Small-parts stores and assembly shops want boxes fetched from shelving without a person on a ladder. They need a battery-driven, driverless logistics vehicle with a lifting mast. It follows magnetic tape and floor tags down narrow aisles, takes one box at a time from either side, and carries it to a bench. It works indoors on dry, level floors at 5 to 40 °C, among people on foot, under ISO 3691-4. It must return to charge by itself, and one person must be able to push it aside when its battery is flat.

The maker builds warehouse vehicles, about 80 of this one a year, and sells them through dealers. Dealers' fitters must be able to change wheels, battery and drives with hand tools. That volume cannot repay hardened press tools or injection moulds.

Boxes stand on runners with their near side at the shelf front. Between the runners is an open channel 160 mm wide and 40 mm high. The tape lies 450 mm from the shelf fronts on each side.

| Need | Target or limit |
|---|---|
| Payload | 20 kg, in a box up to 200 mm deep and 300 mm wide |
| Underside of box on shelf | 550 to 2,200 mm above the floor |
| Size when travelling | at most 1,200 long, 600 wide, 1,550 mm high |
| Mass without load | at most 240 kg |
| Travel speed | at least 0.8 m/s |
| Halt at a shelf to support under a box on the top shelf | at most 25 s |
| Running time per charge | 8 h, on a 48 V supply |
| Steps in the floor | 5 mm |
| Sideways push at 2,200 mm, box reached out | 60 N without tipping |

## Design

## What a top-shelf pick asks

The vehicle runs 15 mm off the tape's middle, away from the shelf it serves, because play shifts the raised tray 18 mm. That puts the shelf front 465 mm from the vehicle's centre line, and the centre of a 200 mm deep box 565 mm. At 20 kg that is 196 N × 0.565 m = 111 N m, 2.2 m up. Drawn in by 250 mm, the box lies 215 to 415 mm from the centre line. Its corners are then √(415² + 150²) = 441 mm out, so it can turn inside the 465 mm. Braking 235 kg at 1.5 m/s² takes 353 N.

## Turning the mast, not the vehicle

| Choice | Alternative | Why it loses |
|---|---|---|
| Mast that swivels 180° | Turn the whole vehicle | A base over 900 mm long cannot turn in a 900 mm aisle |
| Short tray, 250 mm stroke | Fork reaching both ways from a fixed mast | It must reach 650 mm each way from a 600 mm width, which needs a thicker telescopic stack |
| Three moving stages | Two | They need about 835 mm of travel each, and the stowed vehicle grows to about 1,540 mm, the whole allowance |
| Sprung drive wheels | Rigid ones | With four castors, a 5 mm step lifts a drive wheel off the floor |

The mast stands 305 mm behind mid-length and the control cabinet is at the front. The well between them holds the tray during travel. The fork's corner sweeps 435 mm; the cabinet's wall is 500 mm from the mast, less 20 mm for its sensors. The tower turns only with the mast lowered: raised, play would leave the drawn-in box's corners 465 − 441 − 18 = 6 mm. It turns only between the well and the shelf it serves, as the other shelf is just 435 mm away. The 21 kg battery lies low at the front and helps to balance the mast.

## A column that starts near the floor

Square aluminium tubes of 186, 154, 116 and 82 mm slide one in another. The largest is fixed; the other three travel 670 mm each, 2,010 mm in all. The tray's top runs from 460 to 2,470 mm. About 250 mm of overlap remains at full height, so the column has to begin low: it hangs through a slewing ring of 220 mm bore, and its foot is 70 mm above the floor.

In the smallest tube, 111 N m over a section modulus of 30,900 mm³ gives 3.6 N/mm². Play matters more than strength. Acetal collars and sliders have 0.5 mm on the walls, and steel rollers under each stage take the moment.

## One screw, four ropes

A 20 × 5 ball screw raises the first stage. Two 2.5 mm ropes raise the second from it, and two more the third. The nut therefore carries the head three times: with estimated masses, (3 × 43 + 2 × 8 + 10) kg × 9.81 = 1,520 N, plus about 600 N of friction. The motor gives 1.27 N m × 2 (belt) × 2π / 0.005 m × 0.85 = 2,700 N.

The screw does not lock itself. The load turns it back with 1,520 × 0.005 / 2π = 1.2 N m, and a 3.2 N m spring brake sits on the screw itself, so a broken belt does not free the mast. Sheaves of 56 mm pitch diameter are 22 times the rope. Sprung anchors trip a switch when a rope goes slack, those of the upper pair only once the mast is down.

## A blade thin enough for the channel

Only the tray's 8 mm blade, 120 mm wide, enters the shelf; fork and rails stop 432 mm from the mast. In the 160 × 40 mm channel it has 32 mm of height to spare and 20 mm each side. Twist takes 682 × tan 0.75° = 9 mm of that. Whether the mast's sideways play, floor slope and stopping error fit in the other 11 mm must be worked out; if not, the blade must be narrower. At the fork's weakest section, a pair of rail screws beside its central opening, 196 N × 0.35 m over about 1,300 mm³ gives 53 N/mm². The fork is 12 mm steel, because aluminium would sag three times as far. The tray's tip should sink about 3.5 mm, still to be measured.

The reach drive can give 140 N but is set to stop at 60 N. The swivel motor gives 26 N m through 20:1 and 144:30 gearing, which is 60 N at the fork's tip. Bringing the box alone to 40°/s in half a second takes 20 × 0.315² × 0.7 / 0.5 = 2.8 N m; the rest is for the tower's inertia and the ring's seals.

## Grip when driving, firm footing when lifting

Each 200 mm drive wheel rides on a swing arm under a spring of 17.8 N/mm × 30 mm = 530 N. At a friction of 0.5 the pair holds 530 N, against 353 N for braking. That braking force needs 18 N m a wheel; the drives are rated at 34.

The same springs endanger a raised mast. About the worst castor line, 159 mm from the centre, the vehicle's weight gives 335 N m. The reached-out load and carrier take about 113, which leaves 222 N m, or 100 N at 2.2 m. But the far spring still pushes up with 530 N × 0.32 m = 170 N m, and would leave only 24 N. So an actuator slides a channel over the spring beam before each lift, and light springs draw 1-in-6 wedges under the wheels' droop stops. This costs 5 s before each lift and 5 s after it.

## Materials at 80 a year

| Pieces | Material | Process and what it asks |
|---|---|---|
| Chassis, fork | S235, mostly 4 to 12 mm | Laser, bend, weld; ring seat machined after welding |
| Base, cabinet and tower covers | DC01, mostly 1.5 mm | Laser, bend or roll; plain curves |
| Mast tubes | 6063-T6 | Extruded; screw ports and guide ribs come with the section |
| Feet, arms, mounts | 6061-T6 | Milled; related seats cut in one set-up |
| Guides | Acetal | Milled |
| Head and carrier covers | 5052-H32 | Laser, bend; light at the top |
| Sheaves, spring posts | 11SMnPb30 | Turned |
| Swivel gears | C45 | Hobbed |
| Cap | ABS | Vacuum-formed; 3° draft |
| Belt guard, belt clamp, cable tracks | PA12 | Nylon powder; no tool |

Motors, gearboxes, slewing ring, rails, castors, sensors and most electronics are bought. The four extrusion dies and the cap's mould are still to be priced.

## Cables across a turning joint

Screw and ropes fill the column's centre, so four cables tied into a band roll between a drum on the tube and a fixed tray. The bend radius is 70 mm, 8.75 times the thickest cable. Inside the mast one lead is kept taut by a reel in the head, which also measures true height.

## People around it

A scanner looks out at each end, tilted 5° down so that its plane falls below 200 mm, the height of a person lying down. Sensors watch the well and the fork's sweep. A rubber bumper rings the base, and a cushion lies under the descending head.

## Building and servicing

The column is built on a bench from the inner stage outward, then lowered through the ring onto two dowels. Head, carrier and cabinet follow; battery and skirts go on last. With the front skirt off and the leads unplugged, the battery slides out forward after two more screws. With the vehicle jacked up, a wheel swings down once its spring screw is drawn through a plug hole in the deck. A small buffer battery releases the wheel brakes for pushing.

## Check against the brief

| Target | Verdict |
|---|---|
| Payload 20 kg | Fork, smallest tube and lift drive carry it by calculation; whole load path and sag to be tested |
| Shelves 550 to 2,200 mm | Met: 460 to 2,470 mm |
| 450 mm lane | On the tape's middle, play would use up all the room at the raised fork's tip: 450 − 432 − 18 = 0. Running 15 mm off it leaves 465 − 432 − 18 = 15 mm for tracking, bending and any slope of the floor. The mast therefore rises only on a floor level within 0.2°, which takes up to 2,200 × tan 0.2° = 8 mm of it. In the lowered turn the drawn-in box's corners keep 465 − 441 = 24 mm, less the lowered mast's slight play; to be tested |
| Size | Met: 1,040 × 520 × 1,372 mm, within 1,200 × 600 × 1,550 mm |
| Mass | 215 kg estimated; to be weighed |
| Speed | Met: 10 rad/s × 0.1 m = 1.0 m/s, against 0.8 m/s |
| 25 s to the top shelf | 5 + 2.3 + 11.6 + 1.3 = 20 s without ramps; to be tested |
| 8 h | 48 V × 40 Ah / 8 h = 240 W average; the draw is to be worked out and tested |
| 5 mm steps | Wheels have 6 mm each way; grip to be tested |
| 60 N push | About 100 N calculated; to be tested |
| 5 to 40 °C | Guide play allows for it: at 40 °C the widest slider has grown 170 × 0.000087 × 20 = 0.3 mm more than its tube, of 1 mm; this and the cabinet's heat to be tested |
| ISO 3691-4 | To be assessed, above all trapping beside the vehicle, where an aisle leaves 465 − 260 = 205 mm on one side and 435 − 260 = 175 mm on the other. The standard asks for 500 mm, so such aisles must be marked as hazard zones or closed to people |
| Charging by itself | Two sprung contacts under the base; docking to be tested |
| Pushing aside when flat | Buffer battery releases the wheel brakes; push force to be tested |
| Wheels, battery and drives changed with hand tools | To be tried |

Weak spots, all of them still open:
- For roughly the first 430 mm ahead, the scanner looks over a person lying down. The vehicle creeps there after a halt, and the bumper stops it. That must be proved on a lying test body before release, or a lower sensor added.
- There is no fall catch; each rope relies on its twin. One lower rope alone bears (2 × 43 + 8) kg × 9.81 = 922 N and up to 600 N of friction, and half as much again in the jolt when its twin breaks: (922 + 600) × 1.5 = 2,283 N, where 2.5 mm stainless rope breaks at about 3,000 N. A break test must prove ropes, terminals and sheave pins before release; thicker rope would need larger sheaves.
- Play lets the raised tray shift by an estimated 18 mm as it takes load. After that and the floor's slope, 15 − 8 = 7 mm remain for tracking and bending; if trials need more, the guides must fit closer.
- The tower's rear corners sweep nearly 50 mm past the rear bumper while it turns. The rear scanner therefore stops the swivel while anyone is in its field, which ends 1,200 mm behind the bumper. At a walk of 1.6 m/s that gives (1.2 − 0.05) / 1.6 = 0.7 s. The scanner takes about 0.1 s of it to respond, so the swivel ramps down in 0.5 s, as fast as it starts. A turn may have to wait, and the stop is still to be tested. But ISO 13855 adds 1,200 − 0.4 × 130 = 1,148 mm for an arm held ahead of the legs, as the field's far edge is 130 mm up. That uses up the whole 1.15 m: the field must reach about 0.05 + 1.6 × 0.6 + 1.2 = 2.2 m, or the tower's rear corners be cut back.

The vehicle can't be released until the ropes have passed their test, since a falling head could hurt people, and until both scanner gaps above are closed.

design.py (build123d, millimetres) builds the pieces and their assembly, and ends with product, the parts list, where each made piece names the folder of its shop programs. Its other words: bodies: what moves as one, the first standing still; joins: how the copies of a body hold; joints: a tree, each at 0 in the pose drawn; stops: copies that meet at the end of a range; couples: gears, screws, belts and cables; followers: pushed along until they touch; rolls: how it runs on the floor; springs: their two ends; cables: drawn only; order: each copy with the way it comes from, and how far; show: about six seconds of the product at work; along: threaded on before the wire is fixed; carries: the load of its use; yearly: how many are made in a year; spec: the ratings, loads, sizes and flows of such a product; drives: what moves each axis; tools: tool points with their payload. Part 1 of 7:

FILE: design.py
"""Lifting-mast logistics AGV: a two-wheel-drive base with a control cabinet, and a tower that swivels on the deck
with a three-stage telescopic mast, a sensor head and a reaching tray."""

from functools import cache
from math import acos, asin, atan2, cos, degrees, hypot, pi, radians, sin, sqrt, tan
from typing import NamedTuple

from build123d import *


# ---- Base covers. The vehicle's front is -x, its left is -y.
APEX, HALF_W = 500, 240  # half length over the arched ends, half width
END_R, CORNER_R = 420, 45
BEND_FLAT = 4  # straight between the rolled arch and its corner
COVER_T, SEAM = 1.5, 0.2
BUMPER_Z, BUMPER_H, BUMPER_W = 62, 35, 20
SKIRT_Z, SKIRT_TOP = 66, 231
SKIRT_GAP = 0.8  # skirt and bumper are two halves that draw off the ends
BAND_Z = 271  # the scanners look out between skirt and band
DECK_TOP, DECK_T = 350, 2
DECK_Z = DECK_TOP - DECK_T
STRIP_L, STRIP_H, STRIP_T, STRIP_Z, STRIP_JOINT_X, STRIP_GAP = 760, 68, 3, 219, 270, 3
LAMP_Z, LAMP_H, LAMP_ANGLE = 306, 15, 43  # slit in each end
MAST_X = 305

END_X = APEX - END_R
END_ANGLE = asin((HALF_W - CORNER_R) / hypot(END_R - CORNER_R, BEND_FLAT)) - atan2(BEND_FLAT, END_R - CORNER_R)
CORNER_X = END_X + (END_R - CORNER_R) * cos(END_ANGLE) - BEND_FLAT * sin(END_ANGLE)

# ---- Welded chassis
FLOOR_Z, FLOOR_T, FLOOR_INSET = 100, 10, 2.5
FLOOR_TOP = FLOOR_Z + FLOOR_T
WEB_T, WEB_Y, WEB_X, WEB_FLANGE = 4, 196, 416, 36
CROSS_WALL_X, BULKHEAD_X = 114, WEB_X - WEB_T
RING_PLATE_Z, RING_PLATE_T, RING_PLATE_R, RING_PLATE_BORE, RING_RECESS = 286, 12, 172, 214, 2
RING_PLATE_TOP = RING_PLATE_Z + RING_PLATE_T
BEAM_Z, BEAM_W, BEAM_H = 238, 80, 54
BULKHEAD_HOLE, CROSS_WALL_HOLES, HARNESS_D = (-170, 158), [(-170, 205), (170, 205), (-170, 320)], 32  # cable holes; each passes a plug
HATCH_X, HATCH_L, HATCH_W = 300, 160, 350  # cable way from the base into the cabinet
BRACKET_ANGLE, BRACKET_X, BRACKET_W, BRACKET_LEG, BRACKET_HOLE, BRACKET_T = 19, 130, 24, 20, 13, 2
DECK_POSTS = [(130, 90), (130, -90)]  # from the mast, hidden under the tower
PLUG_HOLE = 20  # in the deck over each spring screw, for changing a wheel
CABINET_FEET = [(x, y) for x in (230, 360) for y in (-219, 219)]

# ---- Running gear
CASTOR_X, CASTOR_Y = 395, 183
CASTOR_D, CASTOR_W, CASTOR_TRAIL = 75, 25, 24
CASTOR_PLATE, CASTOR_HOLES = (77, 67, 2.5), (61.5, 51.5)  # standard top plate of a 75 castor
WHEEL_D, WHEEL_W, WHEEL_Y = 200, 40, 163
AXLE_Z = WHEEL_D / 2
ARM_Y, ARM_T, ARM_WEB, ARM_R, ARM_RECESS, ARM_PAD = 124, 30, 12, 48, 76, 55  # swing arm
ARM_KNEE = (-110, -8)  # from here on the arm lies under the floor plate
PIVOT_X, PIVOT_Z, PIVOT_D, PIVOT_BOSS = -280, 58, 16, 18  # low and far ahead, so that driving backward takes only a ninth of a wheel's load
BUSH_D, BUSH_L, BUSH_FLANGE, BUSH_LIP = 18, 12, 24, 1  # flanged plain bush 16 x 18 x 12
SHIM = (16, 22, 1.5)  # packs of 0 to 3 beside the arm and under the clip take up where welding and coat leave the lugs
LUG_T, LUG_W, LUG_GAP = 8, 44, ARM_T + 2 * (BUSH_LIP + SHIM[2]) + 0.4
GEARBOX_D, GEARBOX_PILOT, GEARBOX_PCD, GEARBOX_SHAFT = 70, 50, 62, 20  # right-angle planetary gearbox
GEARBOX_BARREL, GEARBOX_HEAD, GEARBOX_NECK = 45, 64, 46
HUB_FROM, HUB_TO = 18, 52  # wheel hub, from the gearbox's face
WHEEL_TRAVEL = 6  # each way
SPRING_D, SPRING_WIRE, SPRING_COILS, SPRING_FREE = 32, 4.5, 11, 110
POST_Z, POST_FLANGE, POST_D, POST_NECK = AXLE_Z + ARM_PAD, 3, 20, 13
SPRING_L = BEAM_Z - POST_Z - POST_FLANGE

# ---- Wheel lock: before the mast rises, light springs draw a wedge up to the washer on each spring post, at whatever height the floor holds that wheel.
# The wedges lift nothing, so the braked tyres keep their grip; they lock themselves against droop, so the whole weight holds the vehicle upright
LOCK_Z, LOCK_T, LOCK_W, LOCK_LOW = BEAM_Z + WEB_T, 2, 52, 12
LOCK_STROKE, LOCK_SPARE = 75, 3  # the actuator's whole stroke, from one end switch to the other; every slot has this much to spare at each end
LOCK_GUIDES, LOCK_SHOULDER, NECK_SLOT = (-22, 12), 7, 24
LOCK_EAR_Y, LOCK_EAR_Z, LOCK_EAR_R, LOCK_PIN_D, LOCK_PIN_L = -12, 41, 7, 4, 55
LOCK_DRIVE, LOCK_DRIVE_Y, LOCK_DRIVE_SCREWS, LOCK_ROD, LOCK_PISTON = (46, 120, 22), 56, (-35, 35), 10, (13, 20, 30)
POST_L, POST_WASHER = LOCK_Z + LOCK_LOW + WHEEL_TRAVEL - POST_Z, (8.4, 60, 4)
WEDGE_W, WEDGE_TAPER, WEDGE_HEEL, WEDGE_TOE = 47, 6, -62, 58  # 1 in 6 locks itself from a friction of 0.09; its ends from the post, on a level floor
WEDGE_LAG, WEDGE_PIN_Y, WEDGE_PIN_Z, WEDGE_PIN_L = 33, -56, 8, 45  # how far a level floor keeps it from the pin that draws it back
DRAW_PIN_Y = WEDGE_TOE + WEDGE_LAG + LOCK_PIN_D / 2
WEDGE_SPRING_D, WEDGE_WIRE, WEDGE_COILS, WEDGE_FREE = 7, 0.7, 110, 88  # a pair pulls 4 to 18 N, which takes under 40 N off the tyre
HOOK_PLAY = 0.2
WEDGE_SPRING_L = DRAW_PIN_Y - WEDGE_PIN_Y - LOCK_PIN_D - 2 * HOOK_PLAY

# ---- Battery and floor sensors
BATTERY = (206, 376, 146)  # low enough to slide out forward under the band
BATTERY_X = WEB_T + 0.5 + BATTERY[0] / 2 - WEB_X
GLIDE, GLIDE_Y = (244, 24, 1), 172  # slippery tape under the battery
CUSHION = (180, WEB_Y - BATTERY[1] / 2, 30)  # foam on each web guides it, and takes up the 2 that a welded web may stray
BATTERY_Z = FLOOR_TOP + GLIDE[2]
GATE_W, HOOK_W, HOOK_T, KEEPER_Y, KEEPER_FOOT, KEEPER_HOLE, KEEPER_LIP, KEEPER_PAD = 250, 36, 3, 110, 30, 20, 20, 12
PAN_X, PAN_L, PAN_W, PAN_Z, PAN_FLANGE, PAN_T = -345, 250, 132, 60, 26, 2
PAN_SCREWS = [(x, y) for x in (-105, 105) for y in (-82, 82)]
GUIDE_SENSOR_X, TAG_READER_X, COLLECTOR_X = -107, -20, 80  # from the pan's middle
PAN_UNIT_HOLE = 28
SCANNER, SCANNER_Z, SCANNER_EAR = (76, 80, 95), 174, 4
# Each scanner looks down through its slot: its plane leaves at 239, is under the 200 of a person lying down (ISO 3691-4) from 430 before the bumper, and at 130
# where its field ends, 1200 before it. A stop from 1 m/s takes 430. After a halt or a turn the vehicle creeps over the first 430, and its bumper stops it at once.
SCANNER_TILT = 5
SCANNER_HOLES = [(y, z) for y in (-47, 47) for z in (12, 42)]

# ---- Cabinet, in its own frame: x forward, z from the deck
CABINET_BACK, CABINET_H, CABINET_R, CABINET_PLATE_T = 195, 630, 12, 3
LEAN = atan2(25, CABINET_H)  # the doors lean back
DOOR_EDGE, DOOR_GAP, DOOR_CLEAR = 396, 3, 1.5
HINGE_X, HINGE_Y, HINGE_D = 410, 226, 8  # pivot inside each door
RIB_T, RIB_PAD, UPPER_RIB_Z = 3, 470, 615
CATCH_Y, CATCH = 34, (16, 46, 28)
CAP_T, CAP_DRAFT, CAP_SLOPE, CAP_EDGE_R = 2.8, 3, 14, 11  # the wall of a 5 sheet, as formed
SCREEN_X, SCREEN_Z = 325, 112  # middle of the screen, above the cap's rim
SCREEN_BEZEL, SCREEN_BODY, SCREEN_GLASS, SCREEN_RECESS = (150, 204, 5), (136, 190, 34), (88, 132, 1), 7
STOP_AT, RESET_AT, BUTTON_HOLE = (-63, 170), (-20, -170), 22.3  # 22 mm panel devices
SIDE_DEVICE_X, SIDE_DEVICES = 290, {"Key switch": 570, "Release button": 525, "Buzzer": 480}  # in the right wall
CAP_BLOCKS, CAP_BLOCK = [(x, y) for x in (240, 340) for y in (-225, 225)], 24
WELL_SENSOR, WELL_SENSOR_TILT, WELL_SENSORS = (44, 34, 20), 40, [(-185, 600), (185, 600)]  # on the back wall; they watch the well and the fork's sweep on both flanks
WELL_SENSOR_SCREWS, WELL_SENSOR_HOLE = [(-16, 6), (16, 6)], 14
PANEL_W, PANEL_H, PANEL_Z, PANEL_T, PANEL_GAP, UNIT_EAR = 400, 500, 275, 6, 12, 2  # electronics plate
PANEL_POSTS = [(x, y) for x in (-185, 185) for y in (-235, 0, 235)]
FAN, FAN_T, FAN_HOLES, FAN_Z, FAN_WIRE = 80, 25, 71.5, 572, 1.6
BOARD_AT, BOARD, BOARD_HOLES, BOARD_GAP = (-110, 55), (110, 76, 1.6), (100, 66), 12
BOARD_OUTPUTS = ("Safety controller", "IO module", "Vehicle computer", "Head hub", "Screen", "Fan", "Drive logic", "Brakes")
BOARD_TERMINALS = {"Supply": (-34, 28), **{name: (16 * k - 40, -24) if k < 6 else (16 * k - 80, 28) for k, name in enumerate(BOARD_OUTPUTS)}}
# Units on the electronics plate: place, width, height, depth, cooling fins
UNITS = {
    "Wheel drive": ((-110, -175), 150, 100, 45, 9),
    "Lift drive": ((30, -175), 90, 100, 40, 5),
    "Swivel drive": ((135, -175), 70, 100, 35, 4),
    "Isolator": ((-150, -55), 56, 70, 70, 0),
    "Main fuse": ((-104, -55), 30, 70, 45, 0),
    "Contactor": ((-58, -55), 56, 70, 60, 0),
    "Second contactor": ((1, -55), 56, 70, 60, 0),
    "Fuse block": ((82, -55), 100, 70, 40, 0),
    "Charge relay": ((157, -55), 44, 70, 50, 0),
    "Precharge relay": ((-40, 55), 22, 90, 70, 0),
    "Safety controller": ((30, 55), 110, 90, 100, 0),
    "Brake relay": ((102, 55), 28, 90, 80, 0),
    "IO module": ((149, 55), 60, 90, 60, 0),
    "Vehicle computer": ((-70, 180), 200, 110, 55, 12),
    "Converter": ((60, 176), 40, 125, 113, 0),
    "Mast terminals": ((135, 155), 70, 60, 40, 0),
    "Tilt sensor": ((135, 222), 44, 28, 20, 0),
    "Lock relay": ((87.5, -175), 22, 90, 45, 0),
    "Service socket": ((186, -135), 24, 50, 40, 0),
    "Release battery": ((-186, 150), 24, 100, 50, 0),
}

# ---- Swivel: a geared slewing ring under the deck
RING_BORE, RING_D, RING_H, RING_RACE, RING_INNER_PCD, RING_OUTER_PCD, RING_SCREWS = 220, 295, 24, 258, 235, 280, 12
RING_Z = RING_PLATE_TOP - RING_RECESS
MODULE, GEAR_TEETH, PINION_TEETH, BACKLASH = 2, 144, 30, 0.1
GEAR_Z, GEAR_T, PINION_T = RING_Z + RING_H + 1, 12, 16
PINION_R, PINION_ANGLE = MODULE * (GEAR_TEETH + PINION_TEETH) / 2, 65
MOUNT_L, MOUNT_W, MOUNT_H, MOUNT_DECK, MOUNT_SCREW = 96, 50, 21, 7, 38
SMALL_GEARBOX_D, SMALL_GEARBOX_PILOT, SMALL_GEARBOX_PCD = 42, 26, 34  # 42 mm planetary gearbox on a 40 mm servo
PINION_HATCH, PINION_LID, PINION_LID_SCREW = (104, 70), (132, 84), 59  # the swivel unit lifts out here with the tower turned right
HOME_ANGLE = -60
TURNTABLE_D, TURNTABLE_BORE, TURNTABLE_SPIGOT = 252, 208, 18
TURNTABLE_Z = GEAR_Z + GEAR_T
TOWER_PLATE_ANGLES, TOWER_DOWEL_ANGLES, TOWER_DOWEL = (30, 60, 120, 150, 210, 330), (22.5, 157.5), (6, 20)
TOWER_SLOT_L, TOWER_SLOT_PLAY = 8, 0.04  # the tower plate has a hole for the first dowel and, pointing at it, a slot for the second
MOUNT_DOWEL_AT, MOUNT_DOWEL = (-14, 31), (4, 16)

# ---- The tower's four cables are tied one over the other into a band, which rolls between a drum on the tube and a fixed tray
LOOP_Z, LOOP_WALL, LOOP_H = 240, 3, 28
LOOP_INNER, LOOP_R, LOOP_PLAY = 110, 70, 5  # radii of its run on the drum and of the rolling bend, 8.75 diameters of the thickest cable; how far each run lies from its wall
LOOP_OUTER = LOOP_INNER + 2 * LOOP_R
LOOP_SPLIT = (119, 122)  # radii at which the shelf's floor ends and the tray's begins
LOOP_FROM, LOOP_BEND, LOOP_LEAVES = 158, 218, 210  # degrees; the bend rolls back 55 as the tower turns 180
SHELF_FROM, SHELF_FLOOR_TO, SHELF_TO = 209, 330, 346
LOOP_CABLES, LOOP_DROP_X = [(8, 244.5, -14), (6, 252, -5), (4, 257.5, 2), (4, 262, 8)], -99  # diameter, height, and the y at which it drops beside the tube
LOOP_WINDOW = (-176, 102)  # where tray and band pass the cross wall
LOOP_SCREW_Z, LOOP_TRAY_SCREWS, LOOP_FLANGE, SHELF_SCREWS, SHELF_TAB = 225, (-90, 20), 4, (-9, 9), 10

# ---- Tower, in its own frame: the mast's axis is z, the carrier faces -y
TOWER_Z, TOWER_TOP, TOWER_LID_T = 356, 980, 2
TOWER_FOOT_W, TOWER_TOP_W, TOWER_FRONT, TOWER_BACK, TOWER_R = 234, 155, -97, 190, 8
TOWER_PLATE_T = 10
GUSSET_T, GUSSET_FOOT, GUSSET_BAR, GUSSET_KNEE = 15, 80, 22.5, 200
GUSSET_ANGLES, GUSSET_SCREWS, GUSSET_FOOT_SCREWS = (0, 90, 180), range(230, 520, 70), (20, 62)
TUBE_PLAY, GUSSET_FOOT_HOLE, GUSSET_FOOT_SEAT = 1.5, 10, (16, 4.6)  # room for an extrusion that is 1 off its size
GUSSET_Z = TOWER_Z + TOWER_PLATE_T
GUSSET_H = TOWER_TOP - TOWER_LID_T - GUSSET_Z


class Tube(NamedTuple):
    """A mast extrusion, as it stands lowered."""

    w: float
    r: float
    wall: float
    foot: float
    top: float
    collar: float
    rib: float


# ---- Mast
TRAVEL = 670  # of each stage in its neighbour
TUBES = [Tube(186, 73, 8, 82, 975, 47, 14.5), Tube(154, 57, 5, 112, 1033, 10, 14.5), Tube(116, 32, 5, 130, 1042, 10, 12.5), Tube(82, 8, 4, 148, 1158, 0, 12.5)]
FLUTE_D, FLUTE_DEPTH = 6, 2  # along each corner of the second stage
PORT_IN, KEY_W, KEY_R = 7, 11, 2.5  # the rib in each corner holds a screw port and keys the next stage
# The acetal guides stay free on tube that is 0.3 off its size, at 45 C. Ropes and screw lean the lower two stages back, and a load leans every stage forward
# on its collar and rollers; the play leaves three quarters of a degree of twist each way
GUIDE_PLAY, KEY_PLAY, TIP_PLAY, ROLLER_PLAY, SPIGOT_L, LEAD_IN = 0.5, 0.3, 1, 0.3, 22, 1
COLUMN_FOOT_T, BUFFER_H = 12, 3
FOOT_TS, SLIDER_TS, FOOT_PLAY = {1: 12, 2: 10, 3: 10}, {1: 15, 2: 6, 3: 6}, 1.5  # aluminium foot and acetal slider under each stage
ROLLER, ROLLER_X, ROLLER_PIN_L = (5, 16, 12), 9.2, 40  # two track rollers behind each foot take the load's moment
COLUMN_FOOT_Z, COLUMN_FOOT_HOLE = TUBES[0].foot - COLUMN_FOOT_T, 6  # the foot floats on its screws until the lowered nut has centred it
SCREW_Y, SCREW_D, SCREW_LEAD, JOURNAL_D, DRIVE_END_D = -16, 20, 5, 15, 12  # ball screw 20 x 5
NUT_D, NUT_L, NUT_FLANGE, NUT_FLANGE_T, NUT_FLATS, NUT_PCD, NUT_ANGLES = 36, 51, 58, 10, 44, 47, (0, 45, 135, 180, 225, 315)
NUT_Z, NUT_BOSS, NUT_PILOT, NIPPLE_ANGLE = 122, 72, 1, 22.5
GREASE_D, GREASE_Z = 18, 200  # with the tower stowed and the first stage 73 up, a grease gun's 15 coupler reaches the nut through the left service window
BRAKE_D, BRAKE_H, BRAKE_BORE, BRAKE_PCD, BRAKE_PAD = 71, 19, 22, 65, 118  # spring brake on the screw itself
THRUST_Z, THRUST_D, THRUST_W, THRUST_BOSS, THRUST_PCD, THRUST_COVER_T = 88, 32, 9, 54, 43, 4  # two 7002 bearings
SHOULDER_Z = THRUST_Z + 2 * THRUST_W
THRUST_BORE, LOCK_NUT_T, TAB_WASHER_T, TAB_W = 29, 5, 1, 4  # nut KM2 and tab washer MB2
BRAKE_Z = THRUST_Z - TAB_WASHER_T - LOCK_NUT_T - 1
SCREW_TOP = NUT_Z + NUT_L + TRAVEL
LEAD_AT, LEAD_HOLE, GRIP_HOLE, GRIP_H = (-20, 25), 16, 18, 8  # a reel in the head keeps the mast lead straight and taut, 32 clear of the screw
ROPE_D, ROPE_IN, SHEAVE_PITCH, SHEAVE_D, SHEAVE_DROP = 2.5, 6.5, 56, 60, 64  # each collar's pads end 2 over the sheaves and keep a slack rope on
SHEAVE_BUSH, SHEAVE_WASHER = (12, 14, 8), (6.4, 18, 1.6)  # 13 N/mm2 on the lower bushes when lifting, and 40 at the drive's peak
ROPE_XS = [tube.w / 2 - tube.wall - ROPE_IN for tube in TUBES[1:3]]
ROPE_Y = SHEAVE_PITCH / 2
NIPPLE_SEAT, ROPE_SLOT = 5.5, 4  # a rope with both ends swaged goes into its foot from the side; the stop's shank is wider than the slot
# A taut rope draws its anchor's nut up against the plate; when it slackens or breaks, a spring pushes the stud down on the paddle of a switch under the column
ANCHOR_END_Z, ANCHOR_DROP, PADDLE_GAP = 57, 12, 6  # all four studs end at one height when the mast is down
ANCHOR_SPRING_D, ANCHOR_WIRE, ANCHOR_COILS, ANCHOR_FREE, ANCHOR_SPRING_L = 8.8, 0.8, 7, 25, 9  # 19 N, and 9 N where the switch trips; the lightest rope pulls 115 N
ROPE_SWITCH, ROPE_SWITCH_Y, ROPE_SWITCH_SCREW = (30, 18, 24), 49, 10
PADDLE_T, PADDLE_STEM, PADDLE_PIVOT_Y, PADDLE_SWING = 1.5, 10, 4, 29.7  # it trips 2 down, at 5 degrees
LIFT_SWITCH_AT, LIFT_SWITCH_Z, BUFFERS = (26, 50), TUBES[1].foot - FOOT_TS[1] - 2, [(-73, -28), (73, -28)]
SERVO, SERVO_L, SERVO_PILOT, SERVO_PCD, SERVO_SHAFT, SERVO_FLANGE = 60, 130, 50, 70, 14, 7  # 400 W servo, 60 mm frame
MOTOR_PLATE_T, MOTOR_PLATE_SCREWS = 6, [(x, y) for x in (-48, 48) for y in (-38, -78)]
BELT_TAKE_IN, BELT_TAKE_UP = 4, 2  # travel of the motor plate on its screws
GUARD_Z, GUARD_T, GUARD_RS, GUARD_EAR, GUARD_SCREWS = 36, 2.5, (40, 24), 7, [(-50, -58), (50, -58)]
LIFT_PULLEY_Z, LIFT_PULLEY_H = 41, 20


class Belt(NamedTuple):
    """A round-tooth timing belt on two pulleys."""

    pitch: float
    width: float
    teeth: int
    first: int
    second: int
    flange: float

    def radii(self):
        return [n * self.pitch / (2 * pi) for n in (self.first, self.second)]

    def centres(self):
        r1, r2 = self.radii()
        c = self.teeth * self.pitch / 2
        for _ in range(8):
            a = asin((r1 - r2) / c)
            c = (self.teeth * self.pitch - r1 * (pi + 2 * a) - r2 * (pi - 2 * a)) / (2 * cos(a))
        return c


LIFT_BELT, REACH_BELT = Belt(5, 15, 76, 40, 20, 1.5), Belt(3, 6, 211, 20, 20, 1)  # HTD 5M and 3M
LIFT_MOTOR_Y = SCREW_Y - LIFT_BELT.centres()

# ---- Head and carrier, as they stand lowered
EDGE_GAP, EDGE_T, EDGE_LEAD_AT = 7, 25, (-145, 20)  # the housing's lowest part is a safety cushion, which still clears the lid by 3 with the stages on their rests
HOUSING_Z, HOUSING_TOP, ALLOY_T = TOWER_TOP + EDGE_GAP + EDGE_T, 1170, 2
HEAD_PLATE_T, HEAD_PLATE_POCKET = 12, 2
HEAD_PLATE_Z = HOUSING_TOP - ALLOY_T - HEAD_PLATE_T
HEAD_H, NECK_H, HEAD_R = 202, 50, 6
HEAD_Y, NECK, HEAD_FLARE = 29, (238, 143), 11
WINDOW_FROM, WINDOW_TO, WINDOW_LOW, WINDOW_HIGH, WINDOW_T, WINDOW_LAP = 12, 130, 98, 112, 2, 6
HEAD_FOOT_X, HEAD_SCREWS = 78, [(x, y) for x in (-88, 88) for y in (HEAD_Y - 50, HEAD_Y + 50)]
CAMERA_Y, CAMERA_Z, READER_Z, CAMERA_SCREWS = -10, 150, 98, [(-50, 7), (50, 7)]
ROOF_HOLE_AT, ROOF_HOLE, ANTENNA_AT, ANTENNA_HOLE = (-62, 84), 25, (137, 20), 14
REEL_D, REEL_FRONT, REEL_W, REEL_Z, REEL_SCREWS = 136, 20, 52, 76, [(-50, 45), (50, 45)]
HEAD_HUB_Y, HEAD_HUB_HOLES = 70, [(-30, 0), (30, 0)]  # under the head plate
CARRIER_W, CARRIER_FRONT, CARRIER_BACK, CARRIER_Z = 113, -165, -102, 410
CARRIER_KNEE, CARRIER_TOP, CARRIER_TOP_FRONT = 920, 1135, -120
CARRIER_EDGE, CARRIER_EDGE_LEAD_AT, CARRIER_EDGE_RISER, CARRIER_EDGE_HOLE = (10, 16), (85, -110), 95, 6  # safety edge that leads the carrier's back past collars and lid
CHEEK_T, CHEEK_Z, CHEEK_BACK, CHEEK_STEP, CHEEK_TAIL = 10, 428, -104, 1100, 70
CHEEK_X = CARRIER_W - ALLOY_T - CHEEK_T / 2
CHEEK_TOP_YS, CHEEK_FOOT_YS, HOUSING_FLOOR_YS = (-78, -35, 10, 55), (-118, -135, -152), (-60, 50)
COVER_SCREW_Y, COVER_SCREW_ZS, BACK_SCREW_ZS = -132, (500, 700, 900), (480, 720, 950)
FOOT_T, FOOT_NOSE, FOOT_REBATE = CHEEK_Z - CARRIER_Z, -185, 5.5
DOWN_SENSOR, DOWN_SENSOR_AT, DOWN_SENSOR_SCREW, DOWN_LENS = (26, 44, 22), (-84, -132), 16, 14  # watches the room under carrier and fork
LOAD_SENSOR, LOAD_SENSOR_SCREW, LOAD_EYE, LOAD_EYE_Z = (54, 30, 6), 22, (26, 12), 483  # looks along the tray through a window in the carrier

# ---- Tray
TRAY_W, TRAY_BACK, TRAY_TIP, BLADE_T, REACH = 120, -107, -432, 8, 250  # the stroke draws a box up to 240 deep clear of a rack
FORK_T, FORK_SCREWS = 12, [(x, y) for x in (-21, 21) for y in (-116, -174)]  # steel: with no help from the rails' screws, 20 kg at full reach sink the tray's tip by 3.5
RAIL_X, RAIL_L, RAIL_Y, RAIL_PITCH = 42, 325, -267.5, 50  # miniature rail 12
RAIL_W, RAIL_SEAT, RAIL_FLOAT = 12, 1, 1  # the left rail lies against the outer edge of its seat, and the right one is set from it
CARRIAGE_YS, CARRIAGE_H, CARRIAGE_HOLES = (-124.5, -160.5), 13, (20, 15)
FORK_TOP = CHEEK_Z + FORK_T
RAIL_Z = FORK_TOP - RAIL_SEAT
BLADE_Z = RAIL_Z + CARRIAGE_H
REACH_MOTOR_Y, BRIDGE_Z, BRIDGE_T, BRIDGE_W, REACH_DRIVE_X = -132, 464, 10, 48, 62
IDLER_Y = REACH_MOTOR_Y - REACH_BELT.centres()
IDLER_SET, IDLER_RECESS, IDLER_WASHER, IDLER_GROOVE, IDLER_KEY_HOLE = 3, 8.4, 0.8, (12, 2.5), 8  # the idler slides each way to tension the belt
REACH_PULLEY_Z = FORK_TOP + 1
CLAMP_Y, CLAMP_L, CLAMP_SCREWS, STOP_PIN_X, STOP_PIN_D = -151, 14, (15.5, 23), 20, 5
REACH_SWITCH_X = -42  # senses the tray at home

# ---- Threads and heads, by metric size
PITCH = {3: 0.5, 4: 0.7, 5: 0.8, 6: 1, 8: 1.25}
CLEARANCE = {3: 3.4, 4: 4.5, 5: 5.5, 6: 6.6, 8: 9}
CAP_HEAD = {3: 5.5, 4: 7, 5: 8.5, 6: 10, 8: 13}
BUTTON_HEAD = {3: 5.7, 4: 7.6, 5: 9.5, 6: 10.5, 8: 14}
SUNK_HEAD = 2.24
INSERT_L = {3: 4, 4: 6}
CLINCH_HOLE, CLINCH_BODY = {4: 5.4, 6: 8.7}, {4: (7.9, 2), 6: (11, 4)}

UP, DOWN, EAST, WEST, NORTH, SOUTH = (0, 0, 1), (0, 0, -1), (1, 0, 0), (-1, 0, 0), (0, 1, 0), (0, -1, 0)
STANDING = (Align.CENTER, Align.CENTER, Align.MIN)
HANGING = (Align.CENTER, Align.CENTER, Align.MAX)
SIDES = (-1, 1)


# ======== Shared features


class Bore(NamedTuple):
    """A hole that starts at `at` and runs along `way`."""

    at: tuple
    way: tuple
    d: float
    depth: float
    kind: str = "drill"  # or tap, ream
    blind: bool = False
    sink: float = 0  # diameter of a 90 degree countersink
    seat: tuple = ()  # diameter and depth of a counterbore
    pitch: float = 0

    def pilot(self):
        """Diameter and depth of the drill under a thread."""
        return round(self.d - self.pitch, 1), self.depth + 3 * self.pitch * self.blind


def clear(points, way, m, depth, sunk=False, seat=0):
    return [Bore(p, way, CLEARANCE[m], depth, sink=SUNK_HEAD * m * sunk, seat=(CAP_HEAD[m] + 1, seat) if seat else ()) for p in points]


def tapped(points, way, m, depth, blind=False, pitch=None):
    return [Bore(p, way, m, depth, "tap", blind, pitch=pitch or PITCH[m]) for p in points]


def reamed(points, way, d, depth):
    return [Bore(p, way, d, depth, "ream") for p in points]


def drill(bores):
    """Cuts holes in the part being built."""
    for kind in dict.fromkeys(b._replace(at=()) for b in bores):
        with Locations(*[Plane(b.at, z_dir=b.way) for b in bores if b._replace(at=()) == kind]):
            Cylinder(kind.d / 2, kind.depth, align=STANDING, mode=Mode.SUBTRACT)
            if kind.kind == "tap" and kind.blind:
                Cylinder(kind.pilot()[0] / 2, kind.pilot()[1], align=STANDING, mode=Mode.SUBTRACT)
            if kind.sink:
                Cone(kind.sink / 2, kind.d / 2, (kind.sink - kind.d) / 2, align=STANDING, mode=Mode.SUBTRACT)
            if kind.seat:
                Cylinder(kind.seat[0] / 2, kind.seat[1], align=STANDING, mode=Mode.SUBTRACT)


def level(points, z):
    return [(x, y, z) for x, y in points]


def polar(r, angles, x=0, y=0):
    return [(x + r * cos(radians(a)), y + r * sin(radians(a))) for a in angles]


def grid(dx, dy, x=0, y=0):
    return [(x + i * dx / 2, y + j * dy / 2) for i in SIDES for j in SIDES]


def holes(points, d):
    """Round cut-outs in the sketch being built."""
    with Locations(*points):
        Circle(d / 2, mode=Mode.SUBTRACT)


def patch(x0, x1, y0, y1, r=0, mode=Mode.ADD):
    """A rectangle by its edges, in the sketch being built."""
    with Locations(((x0 + x1) / 2, (y0 + y1) / 2)):
        if r:
            RectangleRounded(abs(x1 - x0), abs(y1 - y0), r, mode=mode)
        else:
            Rectangle(abs(x1 - x0), abs(y1 - y0), mode=mode)


def block(x0, x1, y0, y1, z0, z1, mode=Mode.ADD):
    """A box by its faces, in the part being built."""
    with Locations(((x0 + x1) / 2, (y0 + y1) / 2, (z0 + z1) / 2)):
        Box(abs(x1 - x0), abs(y1 - y0), abs(z1 - z0), mode=mode)


def rod(d, z0, z1, x=0, y=0, mode=Mode.ADD):
    """An upright cylinder by its ends, in the part being built."""
    with Locations((x, y, (z0 + z1) / 2)):
        Cylinder(d / 2, abs(z1 - z0), mode=mode)


def turned(profile):
    """The solid of an outline of (radius, z) about the z axis."""
    with BuildPart() as solid:
        with BuildSketch(Plane.XZ):
            with BuildLine():
                Polyline(*profile, close=True)
            make_face()
        revolve(axis=Axis.Z)
    return solid.part


def folded(points, t, inner_r):
    """The section of a bent sheet whose middle runs through the points."""
    with BuildSketch() as section:
        with BuildLine():
            middle = FilletPolyline(*points, radius=inner_r + t / 2)
        trace(middle.edges(), line_width=t)
    return section.sketch


def nose(inset=0, tail=0):
    """The base's arched end at +x with its rounded corners, back to x = tail."""
    c, s = cos(END_ANGLE), sin(END_ANGLE)
    x, y, half = END_X + (END_R - inset) * c, (END_R - inset) * s, HALF_W - inset
    with BuildSketch() as outline:
        with BuildLine():
            ThreePointArc((x, -y), (APEX - inset, 0), (x, y))
            for side in SIDES:
                flat = Line((x, side * y), (x - BEND_FLAT * s, side * (y + BEND_FLAT * c)))
                RadiusArc(flat @ 1, (CORNER_X, side * half), -side * (CORNER_R - inset))
                Line((CORNER_X, side * half), (tail, side * half))
            Line((tail, -half), (tail, half))
        make_face()
    return outline.sketch


def plan(inset=0):
    """The base's whole outline."""
    with BuildSketch() as outline:
        add(nose(inset))
        add(nose(inset), rotation=180)
    return outline.sketch


BORES = {}  # the drilled, reamed and tapped holes of each made piece


# ======== Chassis

CASTORS = grid(2 * CASTOR_X, 2 * CASTOR_Y)
CASTOR_SCREWS = [p for x, y in CASTORS for p in grid(*CASTOR_HOLES, x, y)]
BRACKET_PLACES = [
    Rot(0, 0, end) * Pos(0, 0, FLOOR_Z) * place * Pos(-COVER_T, 0, 0) * Rot(180, 0, 0) for end in (180, 0) for side in SIDES
    for place in (Pos(END_X, 0, 0) * Rot(0, 0, side * BRACKET_ANGLE) * Pos(END_R - SEAM, 0, 0), Pos(BRACKET_X, side * HALF_W, 0) * Rot(0, 0, side * 90))
]
BRACKET_SCREWS = [tuple((place * Pos(-BRACKET_HOLE, 0, 0)).position)[:2] for place in BRACKET_PLACES]
GATE_X, HOOK_X = WEB_T - WEB_X, BATTERY_X + BATTERY[0] / 2 + BUFFER_H
GATE_SCREWS, HOOK_SCREWS = ([(x, side * KEEPER_Y) for side in SIDES] for x in (GATE_X - KEEPER_HOLE, HOOK_X + KEEPER_HOLE))
BORES["floor_plate"] = [
    *tapped(level(CASTOR_SCREWS, FLOOR_T), DOWN, 8, FLOOR_T),
    *tapped(level(GATE_SCREWS + HOOK_SCREWS, FLOOR_T), DOWN, 6, FLOOR_T),
    *tapped(level(BRACKET_SCREWS + [(PAN_X + x, y) for x, y in PAN_SCREWS], FLOOR_T), DOWN, 5, FLOOR_T),
]


def make_floor_plate():
    with BuildSketch() as well:  # room for the column's foot, its cables and the lift motor to swing
        Circle(174)
        patch(46, 200, -200, 200, mode=Mode.SUBTRACT)
        Circle(130)
        patch(BULKHEAD_X - MAST_X - 2, 200, -200, 200, mode=Mode.SUBTRACT)
    with BuildPart() as plate:
        with BuildSketch():
            add(plan(FLOOR_INSET))
            bay = WHEEL_Y + WHEEL_W / 2 + 5
            patch(-WHEEL_D / 2 - 6, WHEEL_D / 2 + 6, -bay, bay, 6, Mode.SUBTRACT)  # wheels
            patch(-196, 0, -80, 80, 6, Mode.SUBTRACT)  # wheel motors
            patch(-224, -150, -30, 30, 8, Mode.SUBTRACT)  # cables to the floor sensors
            for side in SIDES:  # swing arms
                patch(ARM_KNEE[0] - 10, 0, side * (ARM_Y - ARM_T / 2 - 3), side * (ARM_Y + ARM_T / 2 + 3), 3, Mode.SUBTRACT)
            with Locations((MAST_X, 0)):
                add(well.sketch, mode=Mode.SUBTRACT)
        extrude(amount=FLOOR_T)
        drill(BORES["floor_plate"])
    return plate.part


WEB_H = DECK_Z - FLOOR_TOP


def make_side_web():
    with BuildPart() as web:
        with BuildSketch(Plane.YZ):
            add(folded([(WEB_T / 2, 0), (WEB_T / 2, WEB_H - WEB_T / 2), (WEB_FLANGE, WEB_H - WEB_T / 2)], WEB_T, WEB_T))
        extrude(amount=WEB_X, both=True)
        with BuildSketch(Plane.XZ):
            for side in SIDES:  # service windows
                patch(side * 185, side * 365, 45, 145, 20)
            patch(-LOCK_W / 2 - 4, LOCK_W / 2 + 4, LOCK_Z - 2 - FLOOR_TOP, LOCK_Z + LOCK_LOW + 2 * WHEEL_TRAVEL + 4 - FLOOR_TOP, 3)  # the wheel lock's ends pass here
        extrude(amount=WEB_T, both=True, mode=Mode.SUBTRACT)
        with BuildSketch(Plane.XY.offset(WEB_H)):
            with Locations(*[(side * x, y - WEB_Y) for x, y in CABINET_FEET if y > 0 for side in SIDES]):
                Circle(CLINCH_HOLE[6] / 2)
        extrude(amount=-WEB_T, mode=Mode.SUBTRACT)
    return web.part


BORES["bulkhead"] = tapped([(y, SCANNER_Z - FLOOR_TOP + z, WEB_T) for y, z in SCANNER_HOLES], DOWN, 4, WEB_T)
BORES["cross_wall"] = tapped([(y, LOOP_SCREW_Z - FLOOR_TOP, WEB_T) for y in LOOP_TRAY_SCREWS], DOWN, 4, WEB_T)


def make_bulkhead():
    with BuildPart() as wall:
        with BuildSketch():
            patch(-WEB_Y, WEB_Y, 0, RING_PLATE_Z - FLOOR_TOP)
            holes([(BULKHEAD_HOLE[0], BULKHEAD_HOLE[1] - FLOOR_TOP)], HARNESS_D)
        extrude(amount=WEB_T)
        drill(BORES["bulkhead"])
    return wall.part


def make_cross_wall():
    """Rises to the deck, so that it carries the ring plate's front edge as a beam over the cables' window."""
    with BuildPart() as wall:
        with BuildSketch():
            patch(-WEB_Y, WEB_Y, 0, WEB_H - 2)
            patch(*LOOP_WINDOW, LOOP_Z - LOOP_WALL - 2 - FLOOR_TOP, LOOP_Z + LOOP_H + 4 - FLOOR_TOP, 4, Mode.SUBTRACT)
            holes([(y, z - FLOOR_TOP) for y, z in CROSS_WALL_HOLES], HARNESS_D)
        extrude(amount=WEB_T)
        drill(BORES["cross_wall"])
    return wall.part


PINION_AT = polar(PINION_R, [PINION_ANGLE])[0]
MOUNT_SCREWS = polar(MOUNT_SCREW, [PINION_ANGLE - 90, PINION_ANGLE + 90], *PINION_AT)
MOUNT_DOWELS = [(MOUNT_DOWEL_AT[0], side * MOUNT_DOWEL_AT[1]) for side in SIDES]
RING_PLATE_DOWELS = [polar(hypot(x, y), [PINION_ANGLE + degrees(atan2(y, x))], *PINION_AT)[0] for x, y in MOUNT_DOWELS]
RING_ANGLES = [(k + 0.5) * 360 / RING_SCREWS for k in range(RING_SCREWS)]
OUTER_RING_ANGLES = [PINION_ANGLE + a for a in RING_ANGLES]
HOME_SWITCH_AT = polar(RING_INNER_PCD / 2, [HOME_ANGLE])[0]
PINION_LID_SCREWS = polar(PINION_LID_SCREW, [PINION_ANGLE - 90, PINION_ANGLE + 90], *PINION_AT)
BORES["ring_plate"] = [
    *tapped(level(polar(RING_OUTER_PCD / 2, OUTER_RING_ANGLES), RING_PLATE_T - RING_RECESS), DOWN, 6, RING_PLATE_T - RING_RECESS),
    *tapped(level([HOME_SWITCH_AT], RING_PLATE_T - RING_RECESS), DOWN, 8, RING_PLATE_T - RING_RECESS, pitch=1),
    *tapped(level(MOUNT_SCREWS + DECK_POSTS, RING_PLATE_T), DOWN, 5, RING_PLATE_T),
    *reamed(level(RING_PLATE_DOWELS, RING_PLATE_T), DOWN, MOUNT_DOWEL[0], RING_PLATE_T),
]
RING_PLATE_WINDOWS = [(-150, side * 150) for side in SIDES] + [(70, -166)]


def make_ring_plate():
    with BuildPart() as plate:
        with BuildSketch():
            patch(CROSS_WALL_X + WEB_T - MAST_X, WEB_X - MAST_X, -WEB_Y, WEB_Y)
            Circle(RING_PLATE_R)
            with Locations(*MOUNT_SCREWS):
                Circle(11)
            holes([(0, 0)], RING_PLATE_BORE)
            holes([PINION_AT], 56)  # the swivel motor hangs through here
            holes(RING_PLATE_WINDOWS, 11)  # clamping holes for the mill
        extrude(amount=RING_PLATE_T)
        rod(RING_D + 0.05, RING_PLATE_T - RING_RECESS, RING_PLATE_T, mode=Mode.SUBTRACT)  # pilot of the slewing ring
        drill(BORES["ring_plate"])
    return plate.part


BORES["spring_beam"] = tapped([(0, y, WEB_T) for y in LOCK_GUIDES], DOWN, 5, WEB_T)


def make_spring_beam():
    with BuildPart() as beam:
        with BuildSketch(Plane.XZ):
            half = (BEAM_W - WEB_T) / 2
            add(folded([(-half, BEAM_H), (-half, WEB_T / 2), (half, WEB_T / 2), (half, BEAM_H)], WEB_T, WEB_T))
        extrude(amount=WEB_Y, both=True)
        with BuildSketch():
            with Locations(*[(0, side * ARM_Y) for side in SIDES]):
                SlotOverall(POST_NECK + 13, POST_NECK + 1)
        extrude(amount=WEB_T, mode=Mode.SUBTRACT)
        with BuildSketch(Plane.YZ.offset(-BEAM_W / 2)):
            with Locations(*[(LOCK_DRIVE_Y + y, WEB_T + LOCK_EAR_Z) for y in LOCK_DRIVE_SCREWS]):
                Circle(CLEARANCE[4] / 2)
            with Locations((LOCK_EAR_Y, WEB_T + LOCK_EAR_Z)):
                Circle(LOCK_PIN_D - 1)  # way in for the lock's pin
        extrude(amount=WEB_T, mode=Mode.SUBTRACT)
        drill(BORES["spring_beam"])
    return beam.part


BORES["pivot_lug"] = reamed([(0, 0, LUG_T)], DOWN, PIVOT_D, LUG_T)


def make_pivot_lug():
    with BuildPart() as lug:
        with BuildSketch():
            patch(-LUG_W / 2, LUG_W / 2, 0, FLOOR_Z - PIVOT_Z)
            Circle(LUG_W / 2)
        extrude(amount=LUG_T)
        drill(BORES["pivot_lug"])
    return lug.part


# ======== Wheel springing

ARM_PIVOT = (PIVOT_X, PIVOT_Z - AXLE_Z)
GEARBOX_SCREWS = polar(GEARBOX_PCD / 2, (45, 135, 225, 315))
BORES["swing_arm"] = [
    *reamed([(*ARM_PIVOT, ARM_T / 2)], DOWN, BUSH_D, ARM_T),
    *clear(level(GEARBOX_SCREWS, ARM_WEB / 2), DOWN, 5, ARM_WEB),
    *tapped([(0, ARM_PAD, 0)], SOUTH, 8, 18, blind=True),
]


def make_swing_arm():
    knee = (ARM_KNEE[0] - ARM_PIVOT[0], ARM_KNEE[1] - ARM_PIVOT[1])
    over = degrees(atan2(knee[1], knee[0]) + acos(PIVOT_BOSS / hypot(*knee)))  # where the two flanks touch the boss
    under = degrees(atan2(ARM_PIVOT[1], ARM_PIVOT[0]) + acos((ARM_R - PIVOT_BOSS) / hypot(*ARM_PIVOT)))
    with BuildPart() as arm:
        with BuildSketch() as outline:
            Circle(ARM_R)
            with Locations(ARM_PIVOT):
                Circle(PIVOT_BOSS)
            Polygon((18, ARM_PAD), (-20, ARM_PAD), ARM_KNEE, *polar(PIVOT_BOSS, (over, under), *ARM_PIVOT), *polar(ARM_R, (under, 45)), align=None)
            fillet(outline.vertices().sort_by_distance((*ARM_KNEE, 0))[0], 40)
        extrude(amount=ARM_T / 2, both=True)
        for side in SIDES:
            rod(ARM_RECESS, side * ARM_WEB / 2, side * ARM_T / 2, mode=Mode.SUBTRACT)
        rod(GEARBOX_PILOT, -ARM_T, ARM_T, mode=Mode.SUBTRACT)
        chamfer([e for e in arm.edges().filter_by(GeomType.CIRCLE) if abs(e.radius - GEARBOX_PILOT / 2) < 0.01], 0.5)
        drill(BORES["swing_arm"])
    return arm.part


PIN_GRIP, PIN_GROOVE, CLIP_T = LUG_GAP + 2 * LUG_T + SHIM[2] + 0.2, 12, 1.3  # groove for DIN 6799 12
PIN_R, PIN_L = PIVOT_D / 2 - 0.02, PIN_GRIP + 6
PIVOT_PIN = [(0, -3), (10.5, -3), (11, -2.5), (11, 0), (PIN_R, 0), (PIN_R, PIN_L - 1), (PIN_R - 1, PIN_L), (0, PIN_L)]


def make_pivot_pin():
    with BuildPart() as pin:
        add(turned(PIVOT_PIN))
        with BuildSketch(Plane.XZ):
            patch(PIN_GROOVE / 2, PIVOT_D, PIN_GRIP, PIN_GRIP + CLIP_T + 0.05)
        revolve(axis=Axis.Z, mode=Mode.SUBTRACT)
    return pin.part


POST_SHOULDER = BEAM_Z - WHEEL_TRAVEL - POST_Z
SPRING_POST = [(4.25, 0), (16, 0), (16, POST_FLANGE), (POST_D / 2, POST_FLANGE), (POST_D / 2, POST_SHOULDER), (POST_NECK / 2, POST_SHOULDER),
               (POST_NECK / 2, POST_L - 0.5), (POST_NECK / 2 - 0.5, POST_L), (4.25, POST_L)]


def make_spring_post():
    """Seat and guide of the spring; its shoulder is the bump stop, and the washer on its neck the droop stop.
    With its screw out, the arm swings down until the wheel clears the floor plate."""
    return turned(SPRING_POST)


def lock_channel(width, height):
    half = (width - LOCK_T) / 2
    return Plane.XZ * folded([(-half, height), (-half, LOCK_T / 2), (half, LOCK_T / 2), (half, height)], LOCK_T, LOCK_T)


NECK_END = POST_NECK / 2 + LOCK_SPARE
BORES["wheel_lock"] = [Bore((side * LOCK_W / 2, y + DRAW_PIN_Y, WEDGE_PIN_Z), (-side, 0, 0), LOCK_PIN_D, LOCK_T) for side in SIDES for y in (-ARM_Y, ARM_Y)]
BORES["lock_wedge"] = [Bore((side * WEDGE_W / 2, WEDGE_PIN_Y, WEDGE_PIN_Z - LOCK_T), (-side, 0, 0), LOCK_PIN_D, LOCK_T) for side in SIDES]

def make_wheel_lock():
    """A channel that slides across the spring beam and carries the two wedges; its flanges are the droop stop."""
    ear = LOCK_EAR_Z + LOCK_EAR_R
    with BuildPart() as lock:
        extrude(lock_channel(LOCK_W, ear), HALF_W, both=True)
        with BuildSketch(Plane.YZ):
            patch(WEDGE_HEEL + WEDGE_LAG - ARM_Y, ARM_Y + DRAW_PIN_Y + 2 * LOCK_PIN_D, 0, LOCK_LOW)
            patch(LOCK_EAR_Y - LOCK_EAR_R, LOCK_EAR_Y + LOCK_EAR_R, 0, ear, 3)  # ears for the actuator's rod
            holes([(LOCK_EAR_Y, LOCK_EAR_Z)], LOCK_PIN_D + 0.2)
        extrude(amount=LOCK_W, both=True, mode=Mode.INTERSECT)
        with BuildSketch():
            for y in (-ARM_Y, ARM_Y):
                patch(-NECK_SLOT / 2, NECK_SLOT / 2, y - NECK_END, y + LOCK_STROKE + NECK_END, 4)
            with Locations((0, (sum(LOCK_GUIDES) + LOCK_STROKE) / 2)):
                SlotCenterToCenter(LOCK_GUIDES[1] - LOCK_GUIDES[0] + LOCK_STROKE + 2 * LOCK_SPARE, LOCK_SHOULDER + 0.3, rotation=90)
        extrude(amount=LOCK_T, mode=Mode.SUBTRACT)
        drill(BORES["wheel_lock"])
    return lock.part


def make_lock_wedge():
    """Rides in the wheel lock, astride a spring post; its flanges are ramps as high as the wheel's whole travel."""
    low, high = LOCK_LOW - LOCK_T, LOCK_LOW - LOCK_T + 2 * WHEEL_TRAVEL
    touch, run = -sqrt((POST_WASHER[1] / 2) ** 2 - (WEDGE_W / 2 - LOCK_T) ** 2), WEDGE_TAPER * WHEEL_TRAVEL
    with BuildPart() as wedge:
        extrude(lock_channel(WEDGE_W, high), -WEDGE_HEEL, both=True)
        with BuildSketch(Plane.YZ):
            Polygon((WEDGE_HEEL, 0), (WEDGE_TOE, 0), (WEDGE_TOE, low), (touch + run, low), (touch - run, high), (WEDGE_HEEL, high), align=None)
        extrude(amount=WEDGE_W, both=True, mode=Mode.INTERSECT)
        with BuildSketch():
            patch(-NECK_SLOT / 2, NECK_SLOT / 2, -WEDGE_LAG - NECK_END, LOCK_STROKE - WEDGE_LAG + NECK_END, 4)
        extrude(amount=LOCK_T, mode=Mode.SUBTRACT)
        drill(BORES["lock_wedge"])
    return wedge.part


def make_wedge_spring():
    return make_ring(WEDGE_SPRING_D - 2 * WEDGE_WIRE, WEDGE_SPRING_D, WEDGE_SPRING_L)  # the room of its coils and hooks


def make_wheel_spring():
    return make_ring(SPRING_D - 2 * SPRING_WIRE, SPRING_D, SPRING_L)  # the room of its coils


# ======== Battery stowage and sensor pan


GATE_H = GLIDE[2] + BATTERY[2] + BUFFER_H - 0.5  # its rubber pads are squeezed on the battery
HOOK_H = GLIDE[2] + BATTERY[2] + 1  # the hooks stay clear of its top, and their pads only stop it


def keeper(t, width, height, ys):
    """Stands at an end of the battery and hooks over its top."""
    with BuildPart() as hook:
        with BuildSketch(Plane.XZ):
            add(folded([(-KEEPER_FOOT, t / 2), (-t / 2, t / 2), (-t / 2, height + t / 2), (KEEPER_LIP, height + t / 2)], t, t))
        extrude(amount=width / 2, both=True)
        for y in ys:
            rod(CLEARANCE[6], 0, t, -KEEPER_HOLE, y, Mode.SUBTRACT)
    return hook.part


BORES["battery_gate"] = tapped([(-WEB_T, y, SCANNER_Z - FLOOR_TOP + z) for y, z in SCANNER_HOLES], EAST, 4, WEB_T)


def make_battery_gate():
    """Carries the front scanner; with its two screws out, the battery is drawn forward by its handle."""
    with BuildPart() as gate:
        add(keeper(WEB_T, GATE_W, GATE_H, (-KEEPER_Y, KEEPER_Y)))
        drill(BORES["battery_gate"])
    return gate.part


def make_battery_hook():
    return keeper(HOOK_T, HOOK_W, HOOK_H, (0,))


PAN_UNITS = (GUIDE_SENSOR_X, TAG_READER_X, COLLECTOR_X)
PAN_UNIT_SCREWS = [(x, side * PAN_UNIT_HOLE) for x in PAN_UNITS for side in SIDES]


def make_sensor_pan():
    half, top, end = (PAN_W - PAN_T) / 2, FLOOR_Z - PAN_Z - PAN_T / 2, PAN_W / 2 + PAN_FLANGE
    with BuildPart() as pan:
        with BuildSketch(Plane.YZ):
            add(folded([(-end, top), (-half, top), (-half, PAN_T / 2), (half, PAN_T / 2), (half, top), (end, top)], PAN_T, PAN_T))
        extrude(amount=PAN_L / 2, both=True)
        with BuildSketch():
            with Locations(*PAN_SCREWS):
                Circle(CLEARANCE[5] / 2)
            with Locations(*PAN_UNIT_SCREWS):
                Circle(CLEARANCE[4] / 2)
            with Locations(*[(x, 0) for x in PAN_UNITS]):
                Circle(10)  # each unit's plug
        extrude(amount=FLOOR_Z, mode=Mode.SUBTRACT)
    return pan.part


# ======== Base covers


def make_skirt():
    with BuildPart() as shell:
        with BuildSketch():
            add(nose(0, SKIRT_GAP / 2))
            add(nose(COVER_T), mode=Mode.SUBTRACT)
        extrude(amount=SKIRT_TOP - SKIRT_Z)
    return shell.part


def arch(r0, r1, z0, z1, angle):
    """A bar that follows the base's arched end."""
    with BuildPart() as bar:
        with BuildSketch(Plane.XZ.rotated((0, 0, -angle / 2)).shift_origin((0, 0, 0))):
            patch(r0, r1, z0, z1)
        revolve(axis=Axis.Z, revolution_arc=angle)
    return bar.part.moved(Pos(END_X, 0, 0))


def make_band():
    slit = arch(END_R - 5, END_R + 5, LAMP_Z - BAND_Z, LAMP_Z + LAMP_H - BAND_Z, LAMP_ANGLE)
    with BuildPart() as band:
        with BuildSketch():
            add(plan())
            add(plan(COVER_T), mode=Mode.SUBTRACT)
            patch(-SEAM / 2, SEAM / 2, 0, HALF_W + 1, mode=Mode.SUBTRACT)  # welded seam on the right side
        extrude(amount=DECK_Z - BAND_Z)
        with PolarLocations(0, 2):
            add(slit, mode=Mode.SUBTRACT)
    return band.part


def make_skirt_bracket():
    with BuildPart() as bracket:
        with BuildSketch(Plane.XZ):
            add(folded([(-BRACKET_LEG, BRACKET_T / 2), (-BRACKET_T / 2, BRACKET_T / 2), (-BRACKET_T / 2, BRACKET_LEG)], BRACKET_T, BRACKET_T))
        extrude(amount=BRACKET_W / 2, both=True)
        rod(CLEARANCE[6], 0, BRACKET_T, -BRACKET_HOLE, 0, Mode.SUBTRACT)
    return bracket.part


def make_deck():
    with BuildPart() as deck:
        with BuildSketch():
            add(plan())
            holes([(MAST_X, 0)], TURNTABLE_D + 4)
            holes([(MAST_X + x, y) for x, y in DECK_POSTS], CLEARANCE[5])
            holes([(0, side * ARM_Y) for side in SIDES], PLUG_HOLE)
            holes([(-x, y) for x, y in CABINET_FEET], CLEARANCE[6])
            holes([(MAST_X + x, y) for x, y in PINION_LID_SCREWS], CLINCH_HOLE[4])
            with Locations((MAST_X + PINION_AT[0], PINION_AT[1])):
                SlotOverall(*PINION_HATCH, rotation=PINION_ANGLE - 90, mode=Mode.SUBTRACT)
            with Locations((-HATCH_X, 0)):
                RectangleRounded(HATCH_L, HATCH_W, 20, mode=Mode.SUBTRACT)
        extrude(amount=DECK_T)
    return deck.part


def make_pinion_lid():
    with BuildPart() as lid:
        with BuildSketch():
            SlotOverall(*PINION_LID, rotation=90)
            holes([(0, side * PINION_LID_SCREW) for side in SIDES], CLEARANCE[4])
        extrude(amount=COVER_T)
    return lid.part


def strip_panel(x0, x1):
    with BuildPart() as strip:
        with BuildSketch():
            patch(x0, x1, -STRIP_H / 2, STRIP_H / 2, 2)
        extrude(amount=STRIP_T)
    return strip.part


def make_side_strip():
    return strip_panel(-STRIP_L / 2, STRIP_JOINT_X - STRIP_GAP / 2)


def make_rear_strip():
    return strip_panel(STRIP_JOINT_X + STRIP_GAP / 2, STRIP_L / 2)


# ======== Cabinet

DOOR_PLANE = Plane((0, 0, 0), (cos(LEAN), 0, sin(LEAN)), (-sin(LEAN), 0, cos(LEAN)))
PANEL_PLANE = Plane((CABINET_BACK + PANEL_GAP, 0, PANEL_Z), NORTH, EAST)


def cabinet_plan(z, inset=0, r=CABINET_R):
    """The cabinet's outline at a height above the deck."""
    shift = z * tan(LEAN)
    with BuildSketch() as outline:
        with Locations((-shift, 0)):
            add(nose(inset, CABINET_BACK + inset + shift))
        fillet(outline.vertices().group_by(Axis.X)[0], r)
    return outline.sketch


def side_edge(z):
    """Where the body's sides end, behind the doors."""
    return (DOOR_EDGE - DOOR_GAP) / cos(LEAN) - z * tan(LEAN)
